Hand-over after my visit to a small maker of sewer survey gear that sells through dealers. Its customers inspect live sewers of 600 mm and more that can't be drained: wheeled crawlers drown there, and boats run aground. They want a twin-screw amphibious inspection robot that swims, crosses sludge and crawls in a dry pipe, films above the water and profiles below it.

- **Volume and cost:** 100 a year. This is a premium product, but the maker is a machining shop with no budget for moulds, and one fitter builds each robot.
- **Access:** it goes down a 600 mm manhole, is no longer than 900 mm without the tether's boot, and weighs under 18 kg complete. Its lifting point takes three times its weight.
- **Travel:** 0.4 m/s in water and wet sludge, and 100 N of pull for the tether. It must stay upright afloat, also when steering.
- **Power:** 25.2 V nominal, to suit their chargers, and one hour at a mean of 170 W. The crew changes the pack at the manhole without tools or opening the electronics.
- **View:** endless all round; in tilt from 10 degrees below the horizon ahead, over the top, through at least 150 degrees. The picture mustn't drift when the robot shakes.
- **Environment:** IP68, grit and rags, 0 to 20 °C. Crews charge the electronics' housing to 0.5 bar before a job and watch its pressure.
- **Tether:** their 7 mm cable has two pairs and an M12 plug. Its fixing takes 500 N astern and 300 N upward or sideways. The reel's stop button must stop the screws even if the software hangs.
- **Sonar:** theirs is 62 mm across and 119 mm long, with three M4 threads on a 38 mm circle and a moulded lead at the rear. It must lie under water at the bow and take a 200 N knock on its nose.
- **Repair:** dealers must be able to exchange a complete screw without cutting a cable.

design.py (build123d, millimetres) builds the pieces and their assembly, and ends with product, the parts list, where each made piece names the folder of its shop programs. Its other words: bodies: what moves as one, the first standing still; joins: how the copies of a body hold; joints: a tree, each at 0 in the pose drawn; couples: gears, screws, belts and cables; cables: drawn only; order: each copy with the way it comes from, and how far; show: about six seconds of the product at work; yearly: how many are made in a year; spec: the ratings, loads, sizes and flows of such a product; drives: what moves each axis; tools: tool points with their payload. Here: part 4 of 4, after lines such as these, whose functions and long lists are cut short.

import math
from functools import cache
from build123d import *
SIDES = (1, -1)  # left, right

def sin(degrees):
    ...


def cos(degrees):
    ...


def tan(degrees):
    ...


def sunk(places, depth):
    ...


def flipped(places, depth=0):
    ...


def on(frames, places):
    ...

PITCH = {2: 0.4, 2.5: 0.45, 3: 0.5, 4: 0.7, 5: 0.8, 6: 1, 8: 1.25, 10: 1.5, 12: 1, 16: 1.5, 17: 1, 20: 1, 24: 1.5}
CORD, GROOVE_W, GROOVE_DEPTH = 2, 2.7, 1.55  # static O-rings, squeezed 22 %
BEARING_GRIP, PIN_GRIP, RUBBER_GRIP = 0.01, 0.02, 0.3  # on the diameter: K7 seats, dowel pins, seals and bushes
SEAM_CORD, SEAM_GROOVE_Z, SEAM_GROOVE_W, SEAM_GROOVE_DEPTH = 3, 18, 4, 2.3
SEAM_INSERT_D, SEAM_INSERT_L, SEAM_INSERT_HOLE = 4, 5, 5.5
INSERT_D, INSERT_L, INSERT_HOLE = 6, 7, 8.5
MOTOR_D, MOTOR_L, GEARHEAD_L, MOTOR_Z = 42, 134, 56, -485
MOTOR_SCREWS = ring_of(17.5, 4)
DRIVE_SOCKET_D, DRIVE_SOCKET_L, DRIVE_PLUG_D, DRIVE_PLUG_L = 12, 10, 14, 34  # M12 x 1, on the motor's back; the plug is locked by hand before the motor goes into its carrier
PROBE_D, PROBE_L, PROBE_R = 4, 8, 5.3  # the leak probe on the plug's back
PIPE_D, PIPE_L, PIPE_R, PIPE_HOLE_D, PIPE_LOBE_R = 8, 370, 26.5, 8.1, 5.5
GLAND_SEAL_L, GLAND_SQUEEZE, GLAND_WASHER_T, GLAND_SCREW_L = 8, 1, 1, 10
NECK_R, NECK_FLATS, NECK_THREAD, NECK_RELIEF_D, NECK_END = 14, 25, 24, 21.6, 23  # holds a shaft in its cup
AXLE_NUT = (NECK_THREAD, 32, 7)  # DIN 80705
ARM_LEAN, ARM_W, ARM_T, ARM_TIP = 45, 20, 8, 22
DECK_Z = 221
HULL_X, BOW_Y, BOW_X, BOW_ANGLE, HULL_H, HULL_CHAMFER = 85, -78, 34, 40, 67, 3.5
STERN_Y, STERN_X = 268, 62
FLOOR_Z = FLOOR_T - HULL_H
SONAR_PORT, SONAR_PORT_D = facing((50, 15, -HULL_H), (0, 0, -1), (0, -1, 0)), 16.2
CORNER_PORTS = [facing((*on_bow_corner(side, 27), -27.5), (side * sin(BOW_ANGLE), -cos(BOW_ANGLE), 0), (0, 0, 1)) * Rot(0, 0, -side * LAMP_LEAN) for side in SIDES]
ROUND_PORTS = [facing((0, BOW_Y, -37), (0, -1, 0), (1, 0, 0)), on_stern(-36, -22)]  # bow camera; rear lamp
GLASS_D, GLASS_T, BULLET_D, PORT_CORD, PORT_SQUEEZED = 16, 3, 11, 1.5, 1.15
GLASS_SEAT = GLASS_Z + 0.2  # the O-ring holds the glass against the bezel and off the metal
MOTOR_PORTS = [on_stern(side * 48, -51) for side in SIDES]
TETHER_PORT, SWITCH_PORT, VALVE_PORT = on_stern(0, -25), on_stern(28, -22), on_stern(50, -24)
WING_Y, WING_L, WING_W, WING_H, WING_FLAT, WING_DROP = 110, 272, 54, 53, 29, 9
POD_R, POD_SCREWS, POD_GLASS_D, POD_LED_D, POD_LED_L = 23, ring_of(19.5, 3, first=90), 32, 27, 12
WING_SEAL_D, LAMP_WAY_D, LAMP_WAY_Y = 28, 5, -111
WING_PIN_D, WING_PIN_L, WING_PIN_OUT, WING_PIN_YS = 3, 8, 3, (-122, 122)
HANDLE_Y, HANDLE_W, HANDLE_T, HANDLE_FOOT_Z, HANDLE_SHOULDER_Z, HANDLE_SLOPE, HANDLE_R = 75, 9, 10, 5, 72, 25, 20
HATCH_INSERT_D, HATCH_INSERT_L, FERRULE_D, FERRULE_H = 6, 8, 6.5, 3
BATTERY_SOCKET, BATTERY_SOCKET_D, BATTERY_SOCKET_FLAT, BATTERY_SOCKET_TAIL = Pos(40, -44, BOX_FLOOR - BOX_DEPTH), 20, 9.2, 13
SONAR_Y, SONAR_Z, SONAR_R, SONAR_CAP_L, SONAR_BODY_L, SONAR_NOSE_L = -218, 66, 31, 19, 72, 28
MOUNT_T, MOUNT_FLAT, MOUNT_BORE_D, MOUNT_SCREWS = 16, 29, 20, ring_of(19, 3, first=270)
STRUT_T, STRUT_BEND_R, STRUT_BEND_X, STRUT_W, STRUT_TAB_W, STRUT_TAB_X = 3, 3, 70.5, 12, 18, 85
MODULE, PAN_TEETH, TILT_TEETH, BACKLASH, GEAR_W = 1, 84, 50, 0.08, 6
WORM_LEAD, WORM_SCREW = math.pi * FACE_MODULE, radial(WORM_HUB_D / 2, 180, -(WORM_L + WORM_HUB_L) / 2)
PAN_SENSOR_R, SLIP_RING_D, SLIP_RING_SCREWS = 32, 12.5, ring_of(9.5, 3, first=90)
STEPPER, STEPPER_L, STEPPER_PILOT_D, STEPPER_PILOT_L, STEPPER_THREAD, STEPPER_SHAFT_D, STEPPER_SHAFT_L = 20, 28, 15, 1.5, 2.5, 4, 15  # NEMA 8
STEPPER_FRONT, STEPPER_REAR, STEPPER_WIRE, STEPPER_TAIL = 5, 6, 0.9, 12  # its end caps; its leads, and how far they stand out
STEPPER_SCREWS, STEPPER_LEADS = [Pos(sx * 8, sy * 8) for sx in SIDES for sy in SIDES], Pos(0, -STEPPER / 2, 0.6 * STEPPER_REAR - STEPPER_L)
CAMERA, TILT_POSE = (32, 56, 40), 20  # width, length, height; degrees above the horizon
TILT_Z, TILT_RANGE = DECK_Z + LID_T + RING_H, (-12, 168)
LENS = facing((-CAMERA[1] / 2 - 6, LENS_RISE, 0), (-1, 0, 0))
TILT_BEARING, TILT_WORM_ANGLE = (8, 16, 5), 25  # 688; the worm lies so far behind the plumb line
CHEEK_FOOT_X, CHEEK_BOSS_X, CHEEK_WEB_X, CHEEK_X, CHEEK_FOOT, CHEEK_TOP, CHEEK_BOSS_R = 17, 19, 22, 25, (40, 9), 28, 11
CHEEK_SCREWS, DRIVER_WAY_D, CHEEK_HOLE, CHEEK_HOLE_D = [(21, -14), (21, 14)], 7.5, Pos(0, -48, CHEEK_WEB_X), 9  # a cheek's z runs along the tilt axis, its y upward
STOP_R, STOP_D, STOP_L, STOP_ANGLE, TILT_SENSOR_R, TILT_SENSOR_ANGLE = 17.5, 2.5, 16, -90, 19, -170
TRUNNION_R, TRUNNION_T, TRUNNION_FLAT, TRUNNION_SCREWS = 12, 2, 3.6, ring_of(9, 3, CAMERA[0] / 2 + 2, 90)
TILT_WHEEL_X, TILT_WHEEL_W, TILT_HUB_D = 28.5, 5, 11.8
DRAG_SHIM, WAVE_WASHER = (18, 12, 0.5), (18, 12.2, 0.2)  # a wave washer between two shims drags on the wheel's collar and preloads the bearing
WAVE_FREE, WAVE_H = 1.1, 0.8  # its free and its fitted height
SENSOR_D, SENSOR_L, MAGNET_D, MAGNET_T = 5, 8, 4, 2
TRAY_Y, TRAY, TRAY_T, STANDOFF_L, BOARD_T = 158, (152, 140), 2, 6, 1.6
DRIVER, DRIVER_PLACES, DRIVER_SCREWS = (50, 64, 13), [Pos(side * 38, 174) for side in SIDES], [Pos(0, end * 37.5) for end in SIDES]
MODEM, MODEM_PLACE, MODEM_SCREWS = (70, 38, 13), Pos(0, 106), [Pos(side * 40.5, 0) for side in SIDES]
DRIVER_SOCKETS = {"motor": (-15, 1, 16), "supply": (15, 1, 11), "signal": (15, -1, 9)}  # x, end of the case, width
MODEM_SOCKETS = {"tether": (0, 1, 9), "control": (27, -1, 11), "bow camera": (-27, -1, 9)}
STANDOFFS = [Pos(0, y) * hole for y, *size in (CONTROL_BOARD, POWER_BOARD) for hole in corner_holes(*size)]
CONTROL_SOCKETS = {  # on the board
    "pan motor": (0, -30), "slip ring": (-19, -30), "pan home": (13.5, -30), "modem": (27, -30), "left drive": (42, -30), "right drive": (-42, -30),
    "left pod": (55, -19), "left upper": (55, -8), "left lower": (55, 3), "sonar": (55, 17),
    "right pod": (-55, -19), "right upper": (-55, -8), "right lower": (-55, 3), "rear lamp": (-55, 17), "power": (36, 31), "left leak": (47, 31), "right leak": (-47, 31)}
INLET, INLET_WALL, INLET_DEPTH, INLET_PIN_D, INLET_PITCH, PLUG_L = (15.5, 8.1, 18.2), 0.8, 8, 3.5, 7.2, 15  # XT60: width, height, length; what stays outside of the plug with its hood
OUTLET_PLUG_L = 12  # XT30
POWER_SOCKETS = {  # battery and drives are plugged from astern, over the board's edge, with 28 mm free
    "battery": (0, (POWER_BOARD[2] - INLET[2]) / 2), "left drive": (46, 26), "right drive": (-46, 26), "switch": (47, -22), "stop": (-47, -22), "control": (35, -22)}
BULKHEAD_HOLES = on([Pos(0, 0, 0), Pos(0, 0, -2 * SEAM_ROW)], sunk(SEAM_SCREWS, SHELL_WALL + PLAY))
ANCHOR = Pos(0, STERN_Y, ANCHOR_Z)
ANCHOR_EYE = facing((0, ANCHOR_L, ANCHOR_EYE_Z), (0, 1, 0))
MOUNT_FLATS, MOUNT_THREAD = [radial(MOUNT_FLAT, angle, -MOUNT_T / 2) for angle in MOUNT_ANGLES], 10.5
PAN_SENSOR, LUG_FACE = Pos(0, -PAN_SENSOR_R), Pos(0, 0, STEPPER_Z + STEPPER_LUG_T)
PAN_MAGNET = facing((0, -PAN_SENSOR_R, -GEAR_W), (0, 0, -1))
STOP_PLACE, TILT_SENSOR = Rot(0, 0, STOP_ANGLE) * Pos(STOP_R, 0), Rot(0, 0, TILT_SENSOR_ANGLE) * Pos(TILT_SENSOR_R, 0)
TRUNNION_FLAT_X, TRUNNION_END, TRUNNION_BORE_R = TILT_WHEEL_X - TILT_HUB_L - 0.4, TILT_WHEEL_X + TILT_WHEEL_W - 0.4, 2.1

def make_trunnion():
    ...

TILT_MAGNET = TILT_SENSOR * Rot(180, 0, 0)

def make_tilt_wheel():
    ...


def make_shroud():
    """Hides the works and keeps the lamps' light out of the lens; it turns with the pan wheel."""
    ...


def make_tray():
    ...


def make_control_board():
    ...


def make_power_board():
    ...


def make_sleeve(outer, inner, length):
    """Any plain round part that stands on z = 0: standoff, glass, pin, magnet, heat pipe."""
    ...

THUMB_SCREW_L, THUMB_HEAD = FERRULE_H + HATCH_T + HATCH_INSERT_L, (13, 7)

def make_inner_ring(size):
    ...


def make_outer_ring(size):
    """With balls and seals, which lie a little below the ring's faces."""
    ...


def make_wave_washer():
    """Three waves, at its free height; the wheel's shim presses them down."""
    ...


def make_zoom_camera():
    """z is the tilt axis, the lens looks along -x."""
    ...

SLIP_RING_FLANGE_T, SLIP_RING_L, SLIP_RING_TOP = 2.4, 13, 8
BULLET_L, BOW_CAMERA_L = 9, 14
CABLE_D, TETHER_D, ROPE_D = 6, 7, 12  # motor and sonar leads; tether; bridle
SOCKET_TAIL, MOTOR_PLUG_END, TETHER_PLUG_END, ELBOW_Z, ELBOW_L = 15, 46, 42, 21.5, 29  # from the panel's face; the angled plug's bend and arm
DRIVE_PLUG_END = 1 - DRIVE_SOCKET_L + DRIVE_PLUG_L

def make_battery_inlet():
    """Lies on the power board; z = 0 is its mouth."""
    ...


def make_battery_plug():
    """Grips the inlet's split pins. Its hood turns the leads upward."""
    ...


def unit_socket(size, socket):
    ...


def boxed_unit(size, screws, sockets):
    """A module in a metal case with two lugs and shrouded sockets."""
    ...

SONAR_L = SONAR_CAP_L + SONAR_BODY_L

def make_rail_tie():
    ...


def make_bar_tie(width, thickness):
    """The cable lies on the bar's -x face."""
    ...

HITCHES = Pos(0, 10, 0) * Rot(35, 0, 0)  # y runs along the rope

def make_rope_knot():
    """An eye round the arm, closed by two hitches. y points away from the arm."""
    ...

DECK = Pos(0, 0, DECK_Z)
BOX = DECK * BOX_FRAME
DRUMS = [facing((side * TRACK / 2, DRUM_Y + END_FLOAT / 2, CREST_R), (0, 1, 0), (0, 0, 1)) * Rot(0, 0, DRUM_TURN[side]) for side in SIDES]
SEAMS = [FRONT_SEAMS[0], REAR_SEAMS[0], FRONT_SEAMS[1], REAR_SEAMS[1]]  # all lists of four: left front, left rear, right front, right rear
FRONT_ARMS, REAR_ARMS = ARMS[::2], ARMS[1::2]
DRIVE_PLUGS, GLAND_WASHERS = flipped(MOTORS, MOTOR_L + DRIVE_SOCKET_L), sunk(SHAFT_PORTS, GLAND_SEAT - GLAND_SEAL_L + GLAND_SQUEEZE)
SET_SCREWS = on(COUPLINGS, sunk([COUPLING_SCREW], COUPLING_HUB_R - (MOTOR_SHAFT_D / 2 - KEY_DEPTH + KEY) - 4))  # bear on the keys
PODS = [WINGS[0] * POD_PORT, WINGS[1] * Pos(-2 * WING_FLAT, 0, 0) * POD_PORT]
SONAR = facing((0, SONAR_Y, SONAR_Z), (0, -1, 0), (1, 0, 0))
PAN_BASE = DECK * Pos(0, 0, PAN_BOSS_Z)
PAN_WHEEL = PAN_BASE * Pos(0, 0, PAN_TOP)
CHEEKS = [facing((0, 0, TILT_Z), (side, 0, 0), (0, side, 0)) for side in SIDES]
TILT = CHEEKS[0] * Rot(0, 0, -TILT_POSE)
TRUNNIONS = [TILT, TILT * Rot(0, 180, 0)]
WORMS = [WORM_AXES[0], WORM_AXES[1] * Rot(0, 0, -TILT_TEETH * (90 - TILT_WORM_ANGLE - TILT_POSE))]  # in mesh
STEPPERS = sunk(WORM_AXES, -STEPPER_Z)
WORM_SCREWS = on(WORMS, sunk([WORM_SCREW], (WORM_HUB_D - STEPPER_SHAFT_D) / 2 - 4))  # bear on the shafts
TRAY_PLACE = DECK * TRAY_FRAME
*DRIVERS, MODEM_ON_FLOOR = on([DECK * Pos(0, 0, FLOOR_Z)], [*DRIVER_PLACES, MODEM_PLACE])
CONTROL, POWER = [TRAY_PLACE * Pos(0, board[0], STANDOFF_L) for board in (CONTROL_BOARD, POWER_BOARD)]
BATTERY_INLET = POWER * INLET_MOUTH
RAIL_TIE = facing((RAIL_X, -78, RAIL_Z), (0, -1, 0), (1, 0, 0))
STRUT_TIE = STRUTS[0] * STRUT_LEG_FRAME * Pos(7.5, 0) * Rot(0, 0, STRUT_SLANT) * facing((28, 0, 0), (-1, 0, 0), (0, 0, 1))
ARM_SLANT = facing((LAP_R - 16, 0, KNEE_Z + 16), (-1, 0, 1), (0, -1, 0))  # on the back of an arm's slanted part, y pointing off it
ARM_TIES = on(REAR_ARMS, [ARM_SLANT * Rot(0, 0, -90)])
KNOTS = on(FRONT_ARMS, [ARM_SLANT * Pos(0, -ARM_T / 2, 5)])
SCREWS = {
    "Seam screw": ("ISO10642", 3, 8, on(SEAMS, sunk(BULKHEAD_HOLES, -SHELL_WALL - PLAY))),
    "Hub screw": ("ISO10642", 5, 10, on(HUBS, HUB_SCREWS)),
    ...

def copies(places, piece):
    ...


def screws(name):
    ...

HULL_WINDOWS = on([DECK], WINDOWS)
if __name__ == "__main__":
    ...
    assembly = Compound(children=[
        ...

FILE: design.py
        CHEEKS[0] * Pos(0, 0, CHEEK_X + DRAG_SHIM[2]) * make_wave_washer(),  # Wave washer-1
        *copies(sunk(CHEEKS, -CHEEK_BOSS_X), make_outer_ring(TILT_BEARING)),  # Tilt bearing outer
        *copies(sunk(CHEEKS, -CHEEK_BOSS_X), make_inner_ring(TILT_BEARING)),  # Tilt bearing inner
        *copies(TRUNNIONS, make_trunnion()),  # Trunnion
        TRUNNIONS[1] * Pos(0, 0, CAMERA[0] / 2) * make_sleeve(2 * TRUNNION_BORE_R + RUBBER_GRIP, 3, TRUNNION_END - CAMERA[0] / 2),  # Trunnion bush-1
        TILT * make_zoom_camera(),  # Zoom camera-1
        TILT * Pos(0, 0, TILT_WHEEL_X) * make_tilt_wheel(),  # Tilt wheel-1
        CHEEKS[0] * STOP_PLACE * Pos(0, 0, CHEEK_FOOT_X) * make_sleeve(STOP_D, 0, STOP_L),  # Stop pin-1
        *copies([PAN_BASE * PAN_SENSOR * Pos(0, 0, 1), CHEEKS[0] * TILT_SENSOR * Pos(0, 0, CHEEK_FOOT_X + 0.5)], make_sleeve(SENSOR_D, 0, SENSOR_L)),  # Home sensor
        *copies(sunk([PAN_WHEEL * PAN_MAGNET, TILT * Pos(0, 0, TILT_WHEEL_X) * TILT_MAGNET], MAGNET_T), make_sleeve(MAGNET_D, 0, MAGNET_T)),  # Magnet
        Pos(0, 0, TILT_Z) * make_shroud(),  # Shroud-1
        TRAY_PLACE * make_tray(),  # Tray-1
        *copies(on([TRAY_PLACE], STANDOFFS), make_sleeve(4.2, 3, STANDOFF_L)),  # Standoff
        CONTROL * make_control_board(),  # Control board-1
        POWER * make_power_board(),  # Power board-1
        BATTERY_INLET * make_battery_inlet(),  # Battery inlet-1
        BATTERY_INLET * make_battery_plug(),  # Battery plug-1
        *copies(DRIVERS, boxed_unit(DRIVER, DRIVER_SCREWS, DRIVER_SOCKETS)),  # Motor driver
        MODEM_ON_FLOOR * boxed_unit(MODEM, MODEM_SCREWS, MODEM_SOCKETS),  # Modem-1
        RAIL_TIE * make_rail_tie(),  # Rail tie-1
        STRUT_TIE * make_bar_tie(STRUT_W + 2.5, STRUT_T),  # Strut tie-1
        *copies(ARM_TIES, make_bar_tie(ARM_W, ARM_T)),  # Arm tie
        *copies(KNOTS, make_rope_knot()),  # Rope knot
        *screws("Seam screw"),  # Seam screw
        *screws("Hub screw"),  # Hub screw
        *screws("Motor screw"),  # Motor screw
        *screws("Carrier screw"),  # Carrier screw
        *screws("Tube screw"),  # Tube screw
        *screws("Cup screw"),  # Cup screw
        *screws("Cone screw"),  # Cone screw
        *screws("Lap screw"),  # Lap screw
        *screws("Rail screw"),  # Rail screw
        *screws("Wing screw"),  # Wing screw
        *screws("Bezel screw"),  # Bezel screw
        *screws("Anchor screw"),  # Anchor screw
        *screws("Lid screw"),  # Lid screw
        *screws("Ring screw"),  # Ring screw
        *screws("Handle screw"),  # Handle screw
        *screws("Box screw"),  # Box screw
        *screws("Sonar screw"),  # Sonar screw
        *screws("Mount screw"),  # Mount screw
        *screws("Link screw"),  # Link screw
        *screws("Strut screw"),  # Strut screw
        *screws("Sling screw"),  # Sling screw
        *screws("Pan base screw"),  # Pan base screw
        *screws("Slip ring screw"),  # Slip ring screw
        *screws("Stepper screw"),  # Stepper screw
        *screws("Cheek screw"),  # Cheek screw
        *screws("Trunnion screw"),  # Trunnion screw
        *screws("Wheel screw"),  # Wheel screw
        *screws("Shroud screw"),  # Shroud screw
        *screws("Tray screw"),  # Tray screw
        *screws("Unit screw"),  # Unit screw
        *screws("Board screw"),  # Board screw
    ])


# ================================================================ Product
GOLD, BLACK = "#d99a1e anodised", "black anodised"
AL, STRONG_AL, STAINLESS, ACETAL = "aluminium 6061-T6", "aluminium 7075-T6", "stainless steel 316", "acetal (POM)"
HARD_STAINLESS = "stainless steel 420"


def thread(size, place, length, male=False):
    """A thread that runs down from a place."""
    return {"male": male, "d": size, "pitch": PITCH[size], "from": list(place.position), "to": list((place * Pos(0, 0, -length)).position)}


def made(name, material, finish, **more):
    return {name: {"folder": name.lower().replace(" ", "_"), "material": material, "finish": finish, **more}}


def bought(names, what, material, finish, *grams, **more):
    """Several names, each with its grams, are the parts of one unit."""
    return {name: {"bought": what, "material": material, "finish": finish, "grams": weight, **more} for name, weight in zip(names.split(", "), grams)}


def o_ring(name, bore, cord=CORD):
    return bought(name, f"O-ring {bore} x {cord}, NBR 70", "rubber NBR", "black rubber", round(0.003 * (bore + cord) * cord**2, 1))


ORIGIN = Pos(0, 0, 0)
GEAR_MOTOR = "brushless planetary gear motor 42 mm, 24 V, 150 W, 26:1, 250 rpm, 4.5 N m, 11 N m peak, case to 100 C, with Hall sensors, thermistor and 9-pole socket"
STEPPER_MOTOR = "NEMA stepper motor 8, 20 x 28, round shaft 4, 0.016 N m"
SONAR_UNIT = "pipe profiling sonar 1 MHz, 12 V 3 W, IP68, with moulded lead"
POUR_FOAM = "two-part polyurethane resin that foams with closed cells, 60 kg/m3"
PANEL_SCREW = "captive knurled panel screw M4 with press-in ferrule, stainless"
TERMINATION = "tether termination for 7 mm cable, with aramid clamp, swivel nut M16 x 1.5 and bend protection boot, 1.5 kN"
PIECES = {
    **made("Hull", AL, BLACK), **made("Lid", AL, GOLD), **made("Dome ring", AL, GOLD), **made("Handle", AL, GOLD),
    **made("Battery box", AL, GOLD), **made("Hatch", AL, BLACK), **made("Left wing", AL, GOLD), **made("Right wing", AL, GOLD),
    **made("Pod bezel", AL, BLACK), **made("Corner bezel", AL, BLACK), **made("Port bezel", AL, BLACK), **made("Tether anchor", AL, BLACK),
    **made("Rail", STRONG_AL, GOLD), **made("Arm", AL, GOLD), **made("End cup", AL, BLACK), **made("Nose cone", "HDPE", "black plastic"), **made("Tail cap", "HDPE", "black plastic"),
    **made("Left drum middle", "HDPE", "black plastic"), **made("Right drum middle", "HDPE", "black plastic"),
    **made("Left drum end", "HDPE", "black plastic"), **made("Right drum end", "HDPE", "black plastic"),
    **made("Bulkhead", "HDPE", "white plastic"), **made("Seam ring", "HDPE", "white plastic"),
    **made("Front hub", AL, BLACK), **made("Rear hub", AL, BLACK), **made("Hollow shaft", AL, BLACK),
    **made("Stub axle", HARD_STAINLESS, "stainless steel"), **made("Wear sleeve", HARD_STAINLESS, "stainless steel"),
    **made("Torque tube", AL, BLACK), **made("Carrier cap", AL, "aluminium"), **made("Motor carrier", AL, BLACK), **made("Coupling", STRONG_AL, "aluminium"),
    **made("Fin stack", "aluminium 1050-H14", "aluminium"),
    **made("Sonar mount", ACETAL, "black plastic"), **made("Left strut", "aluminium 5052-H32", BLACK), **made("Right strut", "aluminium 5052-H32", BLACK), **made("Sonar sling", AL, BLACK),
    **made("Pan base", AL, "aluminium"), **made("Pan wheel", AL, BLACK), **made("Worm", "brass C360", "brass"), **made("Cheek", AL, BLACK), **made("Drive cheek", AL, BLACK),
    **made("Trunnion", AL, "aluminium"), **made("Tilt wheel", AL, BLACK), **made("Shroud", "resin", "black plastic"),
    **made("Tray", "aluminium 5052-H32", "aluminium"), **made("Control board", "FR4", "green plastic"), **made("Power board", "FR4", "green plastic"),
    **bought("Gear motor", GEAR_MOTOR, "steel", "blackened steel", 770,
             threads=[*[thread(4, place, 10) for place in MOTOR_SCREWS], thread(DRIVE_SOCKET_D, Pos(0, 0, -MOTOR_L), DRIVE_SOCKET_L, True)]),
    **bought("Gear motor shaft", GEAR_MOTOR, "steel C45", "steel", 40),
    **bought("Key", "parallel key DIN 6885 A 4 x 4 x 16", "steel C45", "steel", 2),
    **bought("Heat pipe", f"sintered copper and water heat pipe {PIPE_D} x {PIPE_L}, 45 W", "copper", "copper", 40),
    **bought("Dome", "optical dome 100 x 3 with skirt and flange, hard-coated", "acrylic", "clear", 83),
    **bought("Rear bearing inner, Rear bearing outer", "ball bearing 6806-2RS, 30 x 42 x 7", "bearing steel 100Cr6", "steel", 9, 17),
    **{f"{name} bearing {ring}": {"bought": f"BEARING {number}"} for name, number in (("Front", 6002), ("Pan", 6805), ("Tilt", 688)) for ring in ("inner", "outer")},
    **bought("Rear seal", "rotary shaft seal 35 x 45 x 7, type AS, FKM, stainless spring", "rubber FKM", "black rubber", 9),
    **bought("Front seal", "rotary shaft seal 20 x 35 x 7, type AS, FKM, stainless spring", "rubber FKM", "black rubber", 10),
    **bought("Rear circlip", "bore circlip DIN 472 42 x 1.75", "spring steel", "blackened spring steel", 5.4, flexible=True),
    **bought("Circlip shim", "bearing shim ring for a 42 mm bore, 37 inside, 2 thick", "spring steel", "steel", 4.7),
    **bought("Front circlip", "bore circlip DIN 472 32 x 1.2", "spring steel", "blackened spring steel", 2.2, flexible=True),
    **bought("Test plug", "sealing screw M3 x 6 with an O-ring under its head", STAINLESS, "stainless steel", 0.7, threads=[thread(3, ORIGIN, 6, True)]),
    **bought("Lead bush", "silicone cable bush 5.3 x 3.6 x 7", "silicone", "black rubber", 0.1), **bought("Trunnion bush", "silicone cable bush 4.5 x 3 x 17", "silicone", "black rubber", 0.1),
    **bought("Wing bush", "silicone cable bush 5.3 x 3.6 x 20", "silicone", "black rubber", 0.3),
    **bought("Grommet", "cable grommet for a 9 mm hole in 3 mm sheet", "rubber", "black rubber", 0.3),
    **o_ring("Lid O-ring", 275), **o_ring("Dome O-ring", 103), **o_ring("Ring O-ring", 129), **o_ring("Box O-ring", 165), **o_ring("Hatch O-ring", 160), **o_ring("Wing O-ring", 28),
    **o_ring("Bulkhead O-ring", 118, SEAM_CORD), **o_ring("Hub O-ring", 70), **o_ring("Sleeve O-ring", 26), **o_ring("Pod O-ring", POD_LED_D, PORT_CORD), **o_ring("Port O-ring", BULLET_D, PORT_CORD),
    **bought("Pod glass", "toughened glass window 32 x 3", "glass", "clear", 6), **bought("Port glass", "toughened glass window 16 x 3", "glass", "clear", 1.5),
    **bought("Pod lamp", "LED spot module 27 mm, 12 V 5 W, with lens and driver", "aluminium", "#fff6d8 plastic", 12),
    **bought("Port lamp", "LED spot module 11 mm, 12 V 1.5 W, with lens and driver", "aluminium", "#fff6d8 plastic", 2),
    **bought("Bow camera", "camera module 11 mm, 2 megapixels, 5 V 1 W", "aluminium", "black plastic", 3),
    **bought("Zoom camera", "zoom block camera, 2 megapixels, 10x, 12 V 4 W", "plastic and glass", "black plastic", 85,
             threads=[thread(2, place, 5) for place in on([ORIGIN, Rot(0, 180, 0)], sunk(TRUNNION_SCREWS, TRUNNION_T))]),
    **bought("Stepper", STEPPER_MOTOR, "die-cast aluminium", "aluminium", 7.7, threads=[thread(2, place, STEPPER_THREAD) for place in STEPPER_SCREWS]),
    **bought("Stepper stator", STEPPER_MOTOR, "laminated steel", "black paint", 50.5), **bought("Stepper shaft", STEPPER_MOTOR, "stainless steel 303", "ground steel", 1.8),
    **bought("Stepper leads", STEPPER_MOTOR, "copper wire in pvc", "red plastic", 0.13, flexible=True),
    **bought("Drag ring", "wool felt ring 42 x 30 x 6, SAE F-10 (0.18 g/cm3), oiled", "felt", "grey fabric", 1.2),
    **bought("Drag shim", "shim ring DIN 988 12 x 18 x 0.5", "spring steel", "steel", 0.6),
    **bought("Wave washer", f"wave spring washer 12.2 x 18 x 0.2, three waves, free height {WAVE_FREE}", "spring steel", "blackened spring steel", 0.2, flexible=True),
    **bought("Slip ring, Slip ring rotor", "capsule slip ring 12.5 mm, 12 ways of 2 A", "PBT and brass", "black plastic", 8, 2),
    **bought("Home sensor", "Hall switch in a 5 mm sleeve, 5 V", "brass", "nickel", 1), "Magnet": {"bought": "MAGNET 4x2"}, "Stop pin": {"bought": f"ISO2338 {STOP_D}x{STOP_L}"},
    **bought("Motor driver", "brushless motor driver 12 to 36 V, 20 A peak, with Hall and thermistor inputs, inrush limiter, limits for current and braking voltage, and thermal cut-back", "aluminium", "aluminium", 70),
    **bought("Modem", "two-wire tether modem and multiplexer with Ethernet port, video encoder, RS-485 and TTL serial servers and 5 V camera supply, 12 V 4 W", "aluminium", "aluminium", 55),
    **bought("Battery", "lithium-ion battery pack 7S2P of 21700 cells in an ABS case, 25.2 V 8.4 Ah, 50 A, with protection board, thermistor, floating receptacle and pull strap", "cells in ABS", "blue plastic", 1080),
    **bought("Battery socket", "sealed blind-mate battery socket, 2 poles of 60 A, M20 x 1 with a flat, with O-ring", "PA6 and brass", "black plastic", 18, threads=[thread(20, ORIGIN, BATTERY_SOCKET_TAIL, True)]),
    **bought("Battery socket nut", "thin panel nut M20x1, hexagon 24, 3 thick, brass", "brass", "nickel", 4.6, threads=[thread(20, Pos(0, 0, 3), 3)]),
    **bought("Battery inlet", "power connector XT60PW-M, 2 poles of 60 A, for circuit boards", "PA6 and brass", "yellow plastic", 4.5),
    **bought("Battery plug", "cable plug XT60 with right-angle hood, 2 poles of 60 A", "PA6 and brass", "yellow plastic", 4.5),
    **bought("Hatch screw", PANEL_SCREW, STAINLESS, "stainless steel", 8, threads=[thread(4, Pos(0, 0, HATCH_INSERT_L - THUMB_SCREW_L), HATCH_INSERT_L, True)]),
    **bought("Hatch ferrule", PANEL_SCREW, STAINLESS, "stainless steel", 1.6),
    **bought("Hatch insert", "solid threaded insert, M4 inside, M6 outside, 8 long", "stainless steel", "stainless steel", 1,
             threads=[thread(4, ORIGIN, HATCH_INSERT_L), thread(HATCH_INSERT_D, ORIGIN, HATCH_INSERT_L, True)]),
    **bought("Relief valve", "pressure relief valve M10, opens at 0.7 bar, with O-ring, IP68", "aluminium", BLACK, 5, threads=[thread(10, ORIGIN, 9, True)]),
    **bought("Nose foam", POUR_FOAM, "polyurethane resin", "black foam", 12), **bought("Tail foam", POUR_FOAM, "polyurethane resin", "black foam", 7),
    **bought("Foam pad", "self-adhesive foam pad 100 x 60 x 4.5", "foam", "black foam", 2.5), **bought("Desiccant", "silica gel sachet 3 g", "paper and silica gel", "white plastic", 3),
    **bought("Motor socket", "circular connector M17, 3 poles of 20 A and 7 signal poles, panel thread M16 x 1.5, with O-ring, IP68", "brass, nickel plated", "nickel", 24,
             threads=[thread(16, ORIGIN, SOCKET_TAIL, True), thread(17, Pos(0, 0, 14), 10, True)]),
    **bought("Motor plug", "circular cable plug M17, 3 poles of 20 A and 7 signal poles, with crimp contacts and cable grip, IP68", "PA6 and brass", "black plastic", 24, threads=[thread(17, Pos(0, 0, 14), 9)]),
    **bought("Gland screw", "pressure screw DIN 46320 M16 x 1.5, hexagon 18", "brass, nickel plated", "nickel", 16, threads=[thread(16, ORIGIN, GLAND_SCREW_L, True)]),
    **bought("Gland washer", "pressure ring DIN 46320, 14 x 8 x 1", STAINLESS, "stainless steel", 0.8),
    **bought("Gland seal", "packing ring DIN 46320 for 6 mm cable, 14.5 x 8, NBR", "rubber NBR", "black rubber", 1.4),
    **bought("Leak probe", "resistive humidity and dew sensor in a 4 mm sleeve, two wires, 5 V", "PBT and ceramic", "white plastic", 0.3),
    **bought("Drive plug", "screw-locked motor plug M12 x 1, 3 poles of 20 A and 6 signal poles, with crimp contacts and cable grip", "PA6 and brass", "black plastic", 7,
             threads=[thread(DRIVE_SOCKET_D, ORIGIN, DRIVE_SOCKET_L - 1)]),
    **bought("Main switch", "sealed latching push switch M12, 30 V 3 A, IP68, with O-ring", "stainless steel", "stainless steel", 14, threads=[thread(12, ORIGIN, 22, True)]),
    **bought("Fill valve", "Schrader fill valve M8 with cap and O-ring", "stainless steel", "stainless steel", 11, threads=[thread(8, ORIGIN, 9, True)]),
    **bought("Signal socket", "circular connector M12 A, 4 pins, panel, front mount, with O-ring, IP68", "brass, nickel plated", "nickel", 20,
             threads=[thread(16, ORIGIN, SOCKET_TAIL, True), thread(12, Pos(0, 0, 4), 9)]),
    **bought("Signal socket nut", "thin panel nut M16x1.5, hexagon 19, 2.8 thick, brass", "brass", "nickel", 2.6, threads=[thread(16, Pos(0, 0, 2.8), 2.8)]),
    **bought("Sonar plug", "circular cable plug M12 A, 4 pins, angled, moulded, IP68", "TPU and brass", "black plastic", 18, threads=[thread(12, Pos(0, 0, 4), 8.5, True)]),
    **bought("Tether plug", "circular cable plug M12 A, 4 pins, moulded, IP68", "TPU and brass", "black plastic", 18, threads=[thread(12, Pos(0, 0, 4), 8.5, True)]),
    **bought("Tether termination", TERMINATION, "stainless steel", "stainless steel", 46, threads=[thread(16, ORIGIN, 16, True)]), **bought("Tether boot", TERMINATION, "rubber", "black rubber", 12),
    **bought("Sonar cap", SONAR_UNIT, "aluminium", "aluminium", 130, threads=[thread(4, place, 10) for place in flipped(MOUNT_SCREWS)]),
    **bought("Sonar body", SONAR_UNIT, "aluminium", "#5a4038 paint", 330), **bought("Sonar window", SONAR_UNIT, "polyurethane", "black plastic", 70),
    **bought("Rail tie, Strut tie, Arm tie", "cable tie 3.6 x 140", "PA6", "white plastic", 0.6, 0.5, 0.6, flexible=True),
    **bought("Rope knot", "twisted rope 12 mm, knotted", "polyester cord", "#c4ad86 fabric", 25),
    "Insert": {"bought": f"INSERT M5x{INSERT_L}"}, "Seam insert": {"bought": f"INSERT M3x{SEAM_INSERT_L}"}, "Standoff": {"bought": f"STANDOFF M3x{STANDOFF_L}"},
    **{name: {"bought": what, "material": STAINLESS, "finish": "stainless steel"}
       for name, what in (("Coupling screw", "ISO4026 M4x4"), ("Worm screw", "ISO4026 M3x4"), ("Wing pin", f"ISO2338 {WING_PIN_D}x{WING_PIN_L}"), ("Relief valve nut", "ISO4035 M10"))},
    **bought("Axle nut", "thin nut DIN 80705 M24x1.5, hexagon 32, 7 thick", STAINLESS, "stainless steel", 25, threads=[thread(NECK_THREAD, Pos(0, 0, AXLE_NUT[2]), AXLE_NUT[2])]),
    **bought("Link spacer", "aluminium round spacer M4 x 20, plain, outside 8", "aluminium", BLACK, 1.9),
    **{name: {"bought": f"{standard} M{size}x{length}", "material": STAINLESS, "finish": "stainless steel"} for name, (standard, size, length, _) in SCREWS.items()},
}


def named(name, *numbers):
    return [f"{name}-{number}" for number in numbers]


def lot(name, count, k=0):
    """The k-th lot of count copies."""
    return named(name, *range(k * count + 1, (k + 1) * count + 1))


def at(place, x=0, y=0, z=0):
    return tuple((place * Pos(x, y, z)).position)


def way(place):
    return [round(c, 4) for c in place.z_axis.direction]


# ---------------------------------------------------------------- What moves
def screw_body(k):
    counts = {"Bulkhead": 1, "Seam ring": 1, "Bulkhead O-ring": 4, "Insert": 12, "Hub O-ring": 2, "Front hub": 1, "Front bearing outer": 1, "Front circlip": 1, "Front seal": 2,
              "Rear hub": 1, "Rear bearing outer": 2, "Rear circlip": 1, "Circlip shim": 1, "Rear seal": 2, "Gear motor shaft": 1, "Key": 1, "Coupling": 1,
              "Seam screw": 16, "Seam insert": 16, "Hub screw": 12, "Test plug": 2, "Coupling screw": 1}
    side = ("Left", "Right")[k]
    return [f"{side} drum middle-1", *lot(f"{side} drum end", 2), *[copy for name, count in counts.items() for copy in lot(name, count, k)]]


BODIES = {
    "frame": ["Hull-1"], "left screw": screw_body(0), "right screw": screw_body(1),
    "pan": ["Pan wheel-1", "Pan bearing outer-1", "Slip ring rotor-1", "Magnet-1", "Stepper-2", "Stepper stator-2", "Stepper leads-2", "Home sensor-2", "Stop pin-1", "Shroud-1", "Grommet-1",
            "Cheek-1", "Drive cheek-1", "Drag shim-1", "Wave washer-1", *lot("Tilt bearing outer", 2), *lot("Cheek screw", 4), *lot("Stepper screw", 4, 1), *lot("Shroud screw", 2)],
    "tilt": ["Zoom camera-1", "Trunnion bush-1", "Tilt wheel-1", "Drag shim-2", "Magnet-2", "Wheel screw-1", *lot("Trunnion", 2), *lot("Tilt bearing inner", 2), *lot("Trunnion screw", 6)],
    "pan worm": ["Worm-1", "Worm screw-1", "Stepper shaft-1"], "tilt worm": ["Worm-2", "Worm screw-2", "Stepper shaft-2"],
}
JOINTS = [
    *[{"name": name, "type": "hinge", "on": "frame", "moves": name, "at": at(drum), "axis": [0, 1, 0]} for name, drum in zip(("left screw", "right screw"), DRUMS)],
    {"name": "pan", "type": "hinge", "on": "frame", "moves": "pan", "at": at(PAN_WHEEL), "axis": [0, 0, 1]},
    {"name": "tilt", "type": "hinge", "on": "pan", "moves": "tilt", "at": [0, 0, TILT_Z], "axis": [-1, 0, 0], "range": [angle - TILT_POSE for angle in TILT_RANGE]},
    {"name": "pan motor", "type": "hinge", "on": "frame", "moves": "pan worm", "at": at(STEPPERS[0]), "axis": way(STEPPERS[0])},
    {"name": "tilt motor", "type": "hinge", "on": "pan", "moves": "tilt worm", "at": at(STEPPERS[1]), "axis": way(STEPPERS[1])},
]


def paired(first, second, count, how, step=1):
    return [[f"{first}-{n + 1}", f"{second}-{n // step + 1}", how] for n in range(count)]

JOINS = [  # but for hatch screws and test plugs, screws and nuts are also set with medium threadlocker
    *[[f"Insert-{n + 1}", f"{('Left', 'Right')[n // 12]} drum end-{n // 6 % 2 + 1}", "press"] for n in range(24)],  # knurled and melted in
    *[[f"Seam insert-{n + 1}", f"{('Bulkhead', 'Seam ring')[n // 8 % 2]}-{n // 16 + 1}", "press"] for n in range(32)],
    *paired("Hatch ferrule", "Hatch", 6, "press", 6),
    *[[f"Wing pin-{n + 1}", f"{('Left', 'Right')[n // 2]} wing-1", "press"] for n in range(4)],
    *paired("Heat pipe", "Motor carrier", 4, "glue", 2), *paired("Heat pipe", "Fin stack", 4, "glue", 2),  # with thermal epoxy
    *paired("Leak probe", "Drive plug", 2, "glue"), ["Battery inlet-1", "Power board-1", "solder"], ["Battery plug-1", "Battery inlet-1", "press"],
    *paired("Rear bearing outer", "Rear hub", 4, "press", 2), *paired("Front bearing outer", "Front hub", 2, "press"), *paired("Rear seal", "Rear hub", 4, "press", 2),
    *paired("Front seal", "Front hub", 4, "press", 2), *paired("Key", "Gear motor shaft", 2, "press"),
    ["Tilt bearing outer-1", "Drive cheek-1", "press"], ["Tilt bearing outer-2", "Cheek-1", "press"], ["Drag ring-1", "Pan base-1", "glue"], *paired("Standoff", "Tray", 8, "press", 8),
    ["Pan bearing outer-1", "Pan wheel-1", "press"], ["Stop pin-1", "Drive cheek-1", "press"], ["Grommet-1", "Cheek-1", "snap"],
    ["Tether boot-1", "Tether termination-1", "press"], ["Trunnion bush-1", "Trunnion-2", "press"], *paired("Lead bush", "Hull", 2, "press", 2),
    ["Wing bush-1", "Left wing-1", "press"], ["Wing bush-2", "Right wing-1", "press"], ["Pod lamp-1", "Left wing-1", "glue"], ["Pod lamp-2", "Right wing-1", "glue"], *paired("Port lamp", "Hull", 5, "glue", 5), ["Bow camera-1", "Hull-1", "glue"],
    ["Magnet-1", "Pan wheel-1", "glue"], ["Magnet-2", "Tilt wheel-1", "glue"], ["Home sensor-1", "Pan base-1", "glue"], ["Home sensor-2", "Drive cheek-1", "glue"],
    ["Foam pad-1", "Hatch-1", "glue"], ["Desiccant-1", "Hull-1", "glue"],
    ["Rail tie-1", "Rail-1", "tie"], ["Strut tie-1", "Left strut-1", "tie"], ["Arm tie-1", "Arm-2", "tie"], ["Arm tie-2", "Arm-4", "tie"],
    ["Rope knot-1", "Arm-1", "linked"], ["Rope knot-2", "Arm-3", "linked"],  # each is a tied eye round its arm
    ["Sonar body-1", "Sonar cap-1", "glue"], ["Sonar window-1", "Sonar body-1", "glue"],
]

# ---------------------------------------------------------------- Order of assembly
UP, DOWN, AHEAD, ASTERN, LEFT, RIGHT = [0, 0, 1], [0, 0, -1], [0, -1, 0], [0, 1, 0], [1, 0, 0], [-1, 0, 0]


def put(what, side=None, travel=0):
    return {"put": [what] if isinstance(what, str) else what, **({"from": side, "travel": travel} if side else {})}


def group(name, *steps):
    return {"group": name, "steps": list(steps)}


def drive_in(name, count=None, k=0):
    """Steps for a lot of screws: one for each direction that they come from."""
    *_, length, places = SCREWS[name]
    count, ways = count or len(places), {}
    for copy, place in zip(lot(name, count, k), places[k * count:]):
        ways.setdefault(tuple(way(place)), []).append(copy)
    return [put(names, list(side), length + 10) for side, names in ways.items()]


def bearing(name, n):
    return [f"{name} bearing inner-{n}", f"{name} bearing outer-{n}"]


def float_steps(k):
    side, n = ("Left", "Right")[k], k + 1
    ends = [(f"{side} front", 2 * k, AHEAD, ASTERN), (f"{side} rear", 2 * k + 1, ASTERN, AHEAD)]
    steps = [
        group(f"{side} front hub", put(f"Front hub-{n}"), put(bearing("Front", n), AHEAD, 40), put(f"Front circlip-{n}", AHEAD, 30), put(f"Front seal-{2 * k + 1}", AHEAD, 20),
              put(f"Front seal-{2 * k + 2}", AHEAD, 15), put(f"Hub O-ring-{2 * k + 1}", ASTERN, 45)),
        group(f"{side} rear hub", put(f"Rear hub-{n}"), put(bearing("Rear", 2 * k + 1), AHEAD, 30), put(bearing("Rear", 2 * k + 2), AHEAD, 20), put(f"Circlip shim-{n}", AHEAD, 15),
              put(f"Rear circlip-{n}", AHEAD, 15), put(f"Hub O-ring-{2 * k + 2}", AHEAD, 40)),
        group(f"{side} gear motor", put([f"Gear motor-{n}", f"Gear motor shaft-{n}"]), put(f"Key-{n}", way(SET_SCREWS[k]), 10),
              put(f"Drive plug-{n}", ASTERN, 15), put(f"Leak probe-{n}", ASTERN, 10)),  # the lead's bare end is threaded through all that follows, and gets its plug last
        group(f"{side} shaft", put(f"Hollow shaft-{n}"), put(f"Torque tube-{n}", AHEAD, 25), *drive_in("Tube screw", 4, 2 * k)),
        group(f"{side} drive", put(f"Motor carrier-{n}"), put(f"@{side} gear motor", ASTERN, 170), *drive_in("Motor screw", 4, k),
              put(f"Coupling-{n}", AHEAD, 25), put(f"Coupling screw-{n}", way(SET_SCREWS[k]), 15), put(f"Carrier cap-{n}", ASTERN, 50), *drive_in("Carrier screw", 4, k),
              put(lot("Heat pipe", 2, k), ASTERN, 70), put(f"Fin stack-{n}", ASTERN, 290), put(f"@{side} shaft", ASTERN, 330), *drive_in("Tube screw", 4, 2 * k + 1),
              put(f"Gland seal-{n}", ASTERN, 20), put(f"Gland washer-{n}", ASTERN, 15), put(f"Gland screw-{n}", ASTERN, 15),
              put(f"@{side} rear hub", ASTERN, 80), put(f"Sleeve O-ring-{n}", ASTERN, 45), put(f"Wear sleeve-{n}", ASTERN, 60),
              put(f"Rear seal-{2 * k + 1}", ASTERN, 60), put(f"Rear seal-{2 * k + 2}", ASTERN, 50))]
    for name, m, out, back in ends:
        inserts = [put(copy, way(place), 10) for copy, place in zip(lot("Seam insert", 8, m), on([SEAMS[m]], BULKHEAD_HOLES))]
        steps += [
            group(f"{name} seam", put(f"Bulkhead-{n}" if out == AHEAD else f"Seam ring-{n}"), *inserts, put(f"Bulkhead O-ring-{2 * m + 1}", out, 130), put(f"Bulkhead O-ring-{2 * m + 2}", back, 20)),
            group(f"{name} shell", put(f"{side} drum end-{m % 2 + 1}"), put(lot("Insert", 6, m), out, 20)),
            group(f"{name} arm", put(f"End cup-{m + 1}"), put(f"Arm-{m + 1}", out, 20), *drive_in("Cup screw", 2, m))]
    drum = [put(f"{side} drum middle-1")]
    for name, m, out, _ in ends:
        drum += [put(f"@{name} seam", out, 45), put(f"@{name} shell", out, 100), *drive_in("Seam screw", 8, m)]
    drum += [put(f"@{side} front hub", AHEAD, 50), *drive_in("Hub screw", 6, 2 * k), put(f"Stub axle-{n}", AHEAD, 45),
             put(f"@{side} drive", ASTERN, 540), *drive_in("Hub screw", 6, 2 * k + 1), *[put(f"Test plug-{m + 1}", out, 15) for _, m, out, _ in ends]]
    for (name, m, out, _), cap, foam in zip(ends, ("Nose cone", "Tail cap"), ("Nose foam", "Tail foam")):
        steps.append(group(f"{name} cap", put(f"{cap}-{n}"), {"put": [f"{foam}-{n}"], "in_place": "poured"}))
        drum += [put(f"@{name} arm", out, 100), put(f"Axle nut-{m + 1}", out, 25), put(f"@{name} cap", out, 50), *drive_in("Cone screw", 5, m)]
    return [*steps, group(f"{side} float", *drum)]


def wing_steps(k):
    side, n = ("Left", "Right")[k], k + 1
    return group(f"{side} wing", put(f"{side} wing-1"), put([f"Wing bush-{n}", *lot("Wing pin", 2, k)], (RIGHT, LEFT)[k], 30),
                 put(f"Pod lamp-{n}", AHEAD, 25), put(f"Pod O-ring-{n}", AHEAD, 15), put(f"Pod glass-{n}", AHEAD, 15), put(f"Pod bezel-{n}", AHEAD, 10),
                 put(named("Bezel screw", *range(15 + 3 * k, 18 + 3 * k)), AHEAD, 15), put(lot("Wing O-ring", 2, k), (RIGHT, LEFT)[k], 10))


def port_steps(port, lamps, windows, cover, first_screw, count):
    out = way(port)
    return [put(lamps, out, 25), put(named("Port O-ring", *windows), out, 15), put(named("Port glass", *windows), out, 15), put(cover, out, 10),
            put(named("Bezel screw", *range(first_screw, first_screw + count)), out, 15)]


def stepper_steps(k):
    return [put([f"Stepper{part}-{k + 1}" for part in ("", " stator", " leads", " shaft")], way(flipped(STEPPERS)[k]), 20), *drive_in("Stepper screw", 4, k)]


def worm_steps(k):
    """The worm is screwed through its wheel onto the motor's shaft."""
    return [{**put(f"Worm-{k + 1}", way(WORMS[k]), 35), "lead": WORM_LEAD, "at": at(WORMS[k])}, put(f"Worm screw-{k + 1}", way(WORM_SCREWS[k]), 10)]


HEAD_STEPS = [
    group("left cheek", put("Drive cheek-1"), put(bearing("Tilt", 1), RIGHT, 10), put("Stop pin-1", LEFT, 10), put("Home sensor-2", LEFT, 15), *stepper_steps(1)),
    group("right cheek", put("Cheek-1"), put(bearing("Tilt", 2), LEFT, 10), put("Grommet-1", RIGHT, 10)),
    group("tilt wheel", put("Tilt wheel-1"), put("Magnet-2", RIGHT, 10), put("Drag shim-2", RIGHT, 10), put("Wave washer-1", RIGHT, 10), put("Drag shim-1", RIGHT, 10)),
    group("yoke", put("Zoom camera-1"), put("Trunnion-1", LEFT, 10), put("Trunnion-2", RIGHT, 10), *drive_in("Trunnion screw"), put("Trunnion bush-1", RIGHT, 20),
          put("@left cheek", LEFT, 20), put("@right cheek", RIGHT, 20), put("@tilt wheel", LEFT, 15), *drive_in("Wheel screw"), *worm_steps(1)),
    group("pan wheel", put("Pan wheel-1"), put(bearing("Pan", 1), UP, 15), put("Magnet-1", DOWN, 10)),
]
ORDER = [
    put("Hull-1"), put("Lead bush-1", LEFT, 10), put("Lead bush-2", RIGHT, 10), wing_steps(0), wing_steps(1), put("@Left wing", LEFT, 20), put("@Right wing", RIGHT, 20), *drive_in("Wing screw"),
    *port_steps(CORNER_PORTS[0], lot("Port lamp", 2), (1, 2), "Corner bezel-1", 1, 4), *port_steps(CORNER_PORTS[1], lot("Port lamp", 2, 1), (3, 4), "Corner bezel-2", 5, 4),
    *port_steps(ROUND_PORTS[0], "Bow camera-1", (5,), "Port bezel-1", 9, 3), *port_steps(ROUND_PORTS[1], "Port lamp-5", (6,), "Port bezel-2", 12, 3),
    put([*lot("Motor socket", 2), "Main switch-1", "Fill valve-1", "Signal socket-1"], ASTERN, 30), put("Signal socket-2", DOWN, 20), put("Signal socket nut-1", UP, 70),
    put("Relief valve-1", RIGHT, 20), put("Relief valve nut-1", LEFT, 15), put(lot("Rail", 2), DOWN, 20), *drive_in("Rail screw"), put("Desiccant-1", UP, 70),
    *HEAD_STEPS,
    group("camera head", put("Pan base-1"), put("Home sensor-1", DOWN, 15), *stepper_steps(0), put("Drag ring-1", UP, 30), put("@pan wheel", UP, 30),
          put(["Slip ring-1", "Slip ring rotor-1"], UP, 20), *drive_in("Slip ring screw"), *worm_steps(0), put("@yoke", UP, 30), *drive_in("Cheek screw")),
    put("@camera head", UP, 70), *drive_in("Pan base screw"),
    put([*lot("Motor driver", 2), "Modem-1"], UP, 70), *drive_in("Unit screw"),
    group("power board", put("Power board-1"), put("Battery inlet-1", UP, 10)),
    group("tray", put("Tray-1"), put(lot("Standoff", 8), DOWN, 15), put("Control board-1", UP, 10), put("@power board", UP, 10), *drive_in("Board screw")),
    put("@tray", UP, 70), *drive_in("Tray screw"),
    group("dome", put("Dome ring-1"), put("Dome O-ring-1", DOWN, 10), put("Dome-1", DOWN, 80)),
    group("battery box", put("Battery box-1"), put("Battery socket-1", UP, 60), put("Battery socket nut-1", DOWN, 15), put("Relief valve-2", ASTERN, 15),
          put(lot("Hatch insert", 6), UP, 15), put("Hatch O-ring-1", UP, 10)),
    group("lid", put("Lid-1"), put("Lid O-ring-1", DOWN, 10), put(["Ring O-ring-1", "Box O-ring-1"], UP, 10), put("@dome", UP, 10), *drive_in("Ring screw"),
          put("@battery box", UP, 50), *drive_in("Box screw"), put("Handle-1", UP, 20), *drive_in("Handle screw")),
    put("Shroud-1", UP, 60), *drive_in("Shroud screw"), put("Battery plug-1", ASTERN, INLET_DEPTH + 3), put("@lid", UP, 100), *drive_in("Lid screw"),
    *float_steps(0), *float_steps(1), put("@Left float", [cos(ARM_LEAN), 0, -sin(ARM_LEAN)], 100), put("@Right float", [-cos(ARM_LEAN), 0, -sin(ARM_LEAN)], 100), *drive_in("Lap screw"),
    put("Sonar sling-1", AHEAD, 80), *drive_in("Sling screw"),
    group("sonar", put(["Sonar cap-1", "Sonar body-1", "Sonar window-1"]), put("Sonar mount-1", DOWN, 70), *drive_in("Sonar screw"),
          put("Left strut-1", way(SONAR * MOUNT_FLATS[0]), 10), put("Right strut-1", way(SONAR * MOUNT_FLATS[1]), 10), *drive_in("Mount screw")),
    put("@sonar", UP, 200), *drive_in("Strut screw"), put("Link spacer-1", DOWN, 15), *drive_in("Link screw"), put("Sonar plug-1", DOWN, 15),
    put("Tether anchor-1", ASTERN, 30), *drive_in("Anchor screw"), put([*lot("Motor plug", 2), "Tether plug-1"], ASTERN, 15), put(["Tether termination-1", "Tether boot-1"], ASTERN, 25),
    put("Battery-1", UP, 60), group("hatch", put("Hatch-1"), put(lot("Hatch ferrule", 6), UP, 10), put("Foam pad-1", DOWN, 10)), put("@hatch", UP, 20), put(lot("Hatch screw", 6), UP, 20),
    {"put": ["Rail tie-1", "Strut tie-1", *lot("Arm tie", 2), *lot("Rope knot", 2)], "in_place": "tied"},
]


def cable(d, finish, *corners, body="frame", bend=3.1):
    """Straight runs between corners, rounded at bend diameters. A corner's fourth item is its body."""
    points, bodies = [Vector(*corner[:3]) for corner in corners], [corner[3] if len(corner) > 3 else body for corner in corners]
    runs = [(b - a).normalized() for a, b in zip(points, points[1:])]
    through = [(bodies[0], points[0], runs[0])]
    for on_body, corner, before, after in zip(bodies[1:], points[1:], runs, runs[1:]):
        reach = bend * d * tan(before.get_angle(after) / 2)
        through += [(on_body, corner - before * reach, before), (on_body, corner + after * reach, after)] if reach > 0.5 else [(on_body, corner, after)]
    through.append((bodies[-1], points[-1], runs[-1]))
    return {"d": d, "finish": finish, "through": [[b, [round(c, 2) for c in p], [round(c, 3) for c in v]] for b, p, v in through]}


def wires(d, *corners, colours=("red", "black"), **more):
    """Single wires that lie side by side along one way."""
    shifts = [0.75 * d * (k - (len(colours) - 1) / 2) for k in range(len(colours))]
    return [cable(d, f"{colour} rubber", *[(*[c + shift for c in corner[:3]], *corner[3:]) for corner in corners], **more) for colour, shift in zip(colours, shifts)]


def socket(board, name, high):
    """Two corners: above a socket at a height, and down in it."""
    x, y, z = at(board, *(CONTROL_SOCKETS if board is CONTROL else POWER_SOCKETS)[name], BOARD_T + 1.5)
    return (x, y, high), (x, y, z)


def over_front_edge(name, d, *start, high=194):
    """From under the tray, round its front edge and down into a socket of the control board."""
    above, end = socket(CONTROL, name, high)
    return cable(d, "grey rubber", *start, (above[0], RISER_Y, start[-1][2]), (above[0], RISER_Y, high), above, end)


def along_side(name, x, z):
    """Corners from the hull's side in to a socket of the control board."""
    above, end = socket(CONTROL, name, z)
    return (x, above[1], z), above, end


def at_modem(name):
    return at(MODEM_ON_FLOOR * unit_socket(MODEM, MODEM_SOCKETS[name]))


UNDER_TRAY, BILGE, RISER_Y = DECK_Z + FLOOR_Z + DRIVER[2] / 2, DECK_Z + FLOOR_Z + 2.5, 75
TIED = CABLE_D / 2 + 0.4  # a lead's middle from the bar that it is tied to
ROTOR_Z = PAN_WHEEL.position.Z + SLIP_RING_TOP
SIGNAL_D, LAMP_D, PHASE_D, POWER_D, BATTERY_D = 0.9, 1.3, 2.2, 3, 4  # 0.09, 0.25, 1.5, 2.5 and 6 mm2
SENSOR_COLOURS, MOTOR_COLOURS = ("red", "white", "black"), ("yellow", "green", "blue", "grey")


def side_cables(k):
    side, name, arm, port = SIDES[k], ("left", "right")[k], REAR_ARMS[k], DECK * MOTOR_PORTS[k]
    motor, supply, signal = [at(DRIVERS[k] * unit_socket(DRIVER, place)) for place in DRIVER_SOCKETS.values()]
    pod, tail, outlet = at(PODS[k], z=-GLASS_SEAT - POD_LED_L), at(port, z=-SOCKET_TAIL), at(POWER, *POWER_SOCKETS[f"{name} drive"], BOARD_T + 3.5)
    drop_y = outlet[1] + OUTLET_PLUG_L + 10
    loop_x, round_modem = (9, -33)[k], [(x, 128, UNDER_TRAY) for x in (signal[0], side * 53)] * (side < 0)
    tie = ARM_SLANT * Pos(0, TIED, 0)
    bight, plug = NECK_END + 24, DRIVE_PLUGS[k] * Pos(0, 0, DRIVE_PLUG_END)  # the lead turns out of the gland inside the tail cap
    leads = [
        *wires(PHASE_D, motor, (motor[0], 220, UNDER_TRAY), (loop_x, 220, UNDER_TRAY), (loop_x, 238, UNDER_TRAY + 3), (tail[0], 238, tail[2]), tail, colours=MOTOR_COLOURS),
        cable(CABLE_D, "black rubber", at(port, z=MOTOR_PLUG_END), at(port, z=MOTOR_PLUG_END + 7), at(arm, 124, 0, -13), at(arm * tie, z=-11),
              at(arm, tie.position.X + tie.position.Z - bight, 0, bight), at(arm, z=bight), at(plug)),
        cable(1.1, "grey rubber", *[at(plug, *point) for point in ((PROBE_R, 0, PROBE_L), (PROBE_R, 0, PROBE_L + 5), (0, PROBE_R, PROBE_L + 5), (0, PROBE_R, 0))]),
        *wires(SIGNAL_D, tail, (tail[0], 248, tail[2]), (side * 67, 244, 192), *along_side(f"{name} leak", side * 67, 192), colours=SENSOR_COLOURS[1:]),
        *wires(POWER_D, outlet, (outlet[0], drop_y, outlet[2]), (supply[0] + 4 + 4 * side, drop_y, UNDER_TRAY), (supply[0], 222, UNDER_TRAY), supply),
        over_front_edge(f"{name} drive", 2.5, signal, *round_modem, (side * 53, 97, UNDER_TRAY)),
        *wires(LAMP_D, pod, (pod[0], WING_Y + LAMP_WAY_Y, pod[2]), (side * 71, WING_Y + LAMP_WAY_Y, pod[2]), *along_side(f"{name} pod", side * 71, pod[2]))]
    for window, level, x, z in ((HULL_WINDOWS[2 * k + 1], "upper", 68, 201), (HULL_WINDOWS[2 * k], "lower", 68, 190)):
        leads += wires(LAMP_D, at(window, z=-GLASS_SEAT - BULLET_L), at(window, z=-GLASS_SEAT - BULLET_L - 8), (side * x, -20, z), *along_side(f"{name} {level}", side * x, z))
    return leads


def bridle(k, splice, *corners):
    """A leg of the rope, and the tape round its splice."""
    start, leaving = at(KNOTS[k] * HITCHES, y=20), at(KNOTS[k] * HITCHES, y=38)
    taped = [tuple(Vector(leaving) + (Vector(splice) - Vector(leaving)) * part) for part in (0.1, 0.9)]
    return cable(ROPE_D, "#c4ad86 fabric", start, leaving, splice, *corners), cable(ROPE_D + 7, "black rubber", *taped)


SONAR_INLET, BRIDLE_KNOT = at(DECK * SONAR_PORT, z=-SOCKET_TAIL), (-54, -422, 12)
(PAN_LEADS, TILT_LEADS), GROMMET_Z = [at(motor * STEPPER_LEADS, y=-STEPPER_TAIL) for motor in STEPPERS], at(CHEEKS[1] * CHEEK_HOLE)[2]
LOOP_Z = 203  # of the battery lead's loop, which lets the lid lift off the camera before it is unplugged
BATTERY_TAIL, BATTERY_HOOD = (*at(BOX * BATTERY_SOCKET, -BATTERY_SOCKET_D / 2)[:2], LOOP_Z), at(BATTERY_INLET, z=PLUG_L - BATTERY_D)
# Battery: 25.2 V (29.4 V full), 8.4 Ah, 50 A, through its 60 A socket to the power board. Both drives at their peak and the logic take 37.5 A. An hour at 170 W takes 80 % of its 212 Wh.
# Drive rails, 8 A rated and 18 A peak each: a 25 A fuse and a 30 A relay for each, two 2.5 mm2 wires to its driver, and a 6 mm lead (three phases, Hall sensors, thermistor, leak probe)
#   with plugs at driver, transom and gear motor. The drivers cut the current back when their motor passes 90 C, and brake with no more than 30 V.
# Stop: the relays' coils are fed through the main switch and a pilot relay. The pilot is held by a loop through the tether's second pair and the reel's stop button,
#   so the button or a cut tether drops the drives without the controller. A monostable drops them too when the controller's pulses stop: if it hangs, or after 0.5 s without a link.
# Logic rail, with its own 3 A fuse at the battery and a surge clamp, to the control board: 12 V 2 A (lamps, through their dimmer), 12 V 2 A (zoom camera, sonar, modem),
#   a chopper driver of 0.6 A for each stepper, and 5 V 0.5 A (controller, pressure sensor, inclinometer, leak probes, home sensors, the drivers' speed inputs).
#   Tilt motor, its home sensor and the zoom camera are fed through the slip ring.
# Heel: from 4 degrees of roll the inclinometer cuts back the screw whose torque heels the robot, and warns the pilot. A damp leak probe or a fall of the hull's pressure warns too.
# The modem puts on the tether's first pair: the zoom camera's Ethernet, the bow camera's video, the sonar's RS-485 and the controller's serial port.
CABLES = [
    *side_cables(0), *side_cables(1),
    *wires(BATTERY_D, BATTERY_TAIL, (-26, BATTERY_TAIL[1], LOOP_Z), (-26, 147, LOOP_Z), (0, 147, LOOP_Z), (*BATTERY_HOOD[:2], LOOP_Z), BATTERY_HOOD),
    *wires(LAMP_D, *reversed(socket(POWER, "control", 196)), *socket(CONTROL, "power", 196), colours=SENSOR_COLOURS),
    *wires(LAMP_D, at(DECK * SWITCH_PORT, z=-22), at(DECK * SWITCH_PORT, z=-28), (47, 230, 199), *socket(POWER, "switch", 199)),
    *wires(LAMP_D, at(DECK * TETHER_PORT, 4, 0, -SOCKET_TAIL), at(DECK * TETHER_PORT, 4, 0, -24), (-47, 228, 195), *socket(POWER, "stop", 195)),
    *wires(LAMP_D, at(HULL_WINDOWS[5], z=-GLASS_SEAT - BULLET_L), at(HULL_WINDOWS[5], z=-25), (-70, 232, 199), *along_side("rear lamp", -70, 199)),
    cable(3, "grey rubber", at(DECK * TETHER_PORT, z=-SOCKET_TAIL), at(DECK * TETHER_PORT, z=-25), at(DECK * TETHER_PORT, 23, 0, -25), (-12, STERN_Y - 25, UNDER_TRAY), (0, 200, UNDER_TRAY),
          (-9, 180, UNDER_TRAY), (9, 160, UNDER_TRAY), (0, 140, UNDER_TRAY), at_modem("tether")),
    over_front_edge("modem", 2.5, at_modem("control")),
    cable(2, "grey rubber", at(HULL_WINDOWS[4], z=-GLASS_SEAT - BOW_CAMERA_L), at(HULL_WINDOWS[4], z=-28), (0, BOW_Y + 28, BILGE), (-27, -35, BILGE), (-27, 68, BILGE), (-27, 78, UNDER_TRAY),
          at_modem("bow camera")),
    over_front_edge("slip ring", 3, at(PAN_WHEEL, z=-SLIP_RING_L), (0, 0, BILGE), (-19, 30, BILGE)),
    over_front_edge("pan home", 2, at(PAN_BASE * PAN_SENSOR, z=1), (0, -PAN_SENSOR_R, BILGE), (13.5, -5, BILGE)),
    cable(2, "grey rubber", PAN_LEADS, (*PAN_LEADS[:2], 209), (0, RISER_Y, 200), *socket(CONTROL, "pan motor", 200)),
    cable(2.5, "grey rubber", (-CAMERA[0] / 2, 0, TILT_Z, "tilt"), (-41, 0, TILT_Z), (-36, 0, GROMMET_Z), (-12, 0, GROMMET_Z), (-1, 1, GROMMET_Z), (-1, 1, ROTOR_Z), body="pan"),
    cable(1.6, "grey rubber", TILT_LEADS, (2, *TILT_LEADS[1:]), (-1, -12, ROTOR_Z + 8), (-1, -1.5, ROTOR_Z + 8), (-1, -1.5, ROTOR_Z), body="pan"),
    *wires(SIGNAL_D, at(CHEEKS[0] * TILT_SENSOR, z=22), (22, -30, TILT_Z - 3), (18.5, -28, TILT_Z - 20), (18.5, -26, TILT_Z - 42), (1.5, -12, ROTOR_Z + 15), (1.5, 0, ROTOR_Z + 13), (1.5, 0, ROTOR_Z),
           colours=SENSOR_COLOURS, body="pan"),
    cable(CABLE_D, "black rubber", at(SONAR), at(SONAR, z=-34), (24, -170, 96), at(STRUT_TIE, -TIED, 0, -10), at(STRUT_TIE, -TIED, 0, 14), (58, -114, 151), at(RAIL_TIE, -10.8, -4.3, 14), at(RAIL_TIE, -10.8, -4.3, -16),
          at(DECK * SONAR_PORT, ELBOW_L + 18, 0, ELBOW_Z), at(DECK * SONAR_PORT, ELBOW_L, 0, ELBOW_Z)),
    cable(2.5, "black rubber", SONAR_INLET, (*SONAR_INLET[:2], 184), (73, 45, 184), (73, 122, 184), *along_side("sonar", 73, 197)),
    cable(TETHER_D, "yellow rubber", at(DECK * TETHER_PORT, z=TETHER_PLUG_END), at(DECK * TETHER_PORT, z=50), at(DECK * ANCHOR * ANCHOR_EYE, z=-40), at(DECK * ANCHOR * ANCHOR_EYE, z=116), (-90, 490, 150), (-170, 560, 60),
          (-110, 650, TETHER_D / 2), (-25, 685, TETHER_D / 2), (125, 700, TETHER_D / 2)),
    *bridle(0, (28, -320, 112), BRIDLE_KNOT, (-8, -490, ROPE_D / 2)), *bridle(1, (-118, -322, 100), (-92, -378, 55), BRIDLE_KNOT),
]

product = {
    "name": "Twin-screw amphibious sewer inspection robot",
    "yearly": 100,
    "pieces": PIECES,
    "bodies": BODIES,
    "joins": JOINS,
    "joints": JOINTS,
    "couples": [{"follows": "pan motor", "drive": "pan", "ratio": PAN_TEETH, "between": ["Worm-1", "Pan wheel-1"]},
                {"follows": "tilt motor", "drive": "tilt", "ratio": TILT_TEETH, "between": ["Worm-2", "Tilt wheel-1"]}],
    "drives": [*[{"joint": joint, "by": [f"Gear motor-{n}", f"Gear motor shaft-{n}"], "rated": 4.5, "peak": 11, "speed": 1500} for n, joint in ((1, "left screw"), (2, "right screw"))],
               {"joint": "pan", "by": ["Stepper-1", "Stepper shaft-1"], "rated": 0.09, "peak": 0.1, "speed": 30},
               {"joint": "tilt", "by": ["Stepper-2", "Stepper shaft-2"], "rated": 0.06, "peak": 0.07, "speed": 45}],
    "tools": [{"on": "Zoom camera-1", "at": at(TILT * LENS), "payload_kg": 0}],
    "cables": CABLES,
    "order": ORDER,
    "show": [{"light": True, "seconds": 0.5},
             {"move": {"left screw": 720, "right screw": -720, "pan": 90, "tilt": 40}, "seconds": 2, "steady": True},
             {"move": {"left screw": 1260, "right screw": -1260, "pan": -90, "tilt": 140}, "seconds": 1.5, "steady": True},
             {"move": {"left screw": 1800, "right screw": -720, "pan": 0, "tilt": 0}, "seconds": 2, "steady": True}],
    "spec": {"grams": 15700,
             "volts": 25.2, "watts": 170, "ip": 68, "run_hours": 1,  # the watts are the mean over a run; with both drives at their rated load it takes 440
             "loads": [{"on": "Handle-1", "newtons": 470, "way": UP, "at": [0, HANDLE_Y, DECK_Z + HANDLE_SHOULDER_Z + HULL_X * tan(HANDLE_SLOPE) - HANDLE_W]},  # three times the weight
                       *[{"on": "Tether anchor-1", "newtons": pull, "way": toward, "at": at(DECK * ANCHOR * ANCHOR_EYE)} for pull, toward in ((500, ASTERN), (300, UP), (300, LEFT))],
                       {"on": "Sonar window-1", "newtons": 200, "way": ASTERN, "at": at(SONAR, z=SONAR_L + SONAR_NOSE_L)},
                       {"joint": "left screw", "newton_metres": 11}, {"joint": "right screw", "newton_metres": 11}, {"in": "Hull-1", "bar": 0.5}]},
}
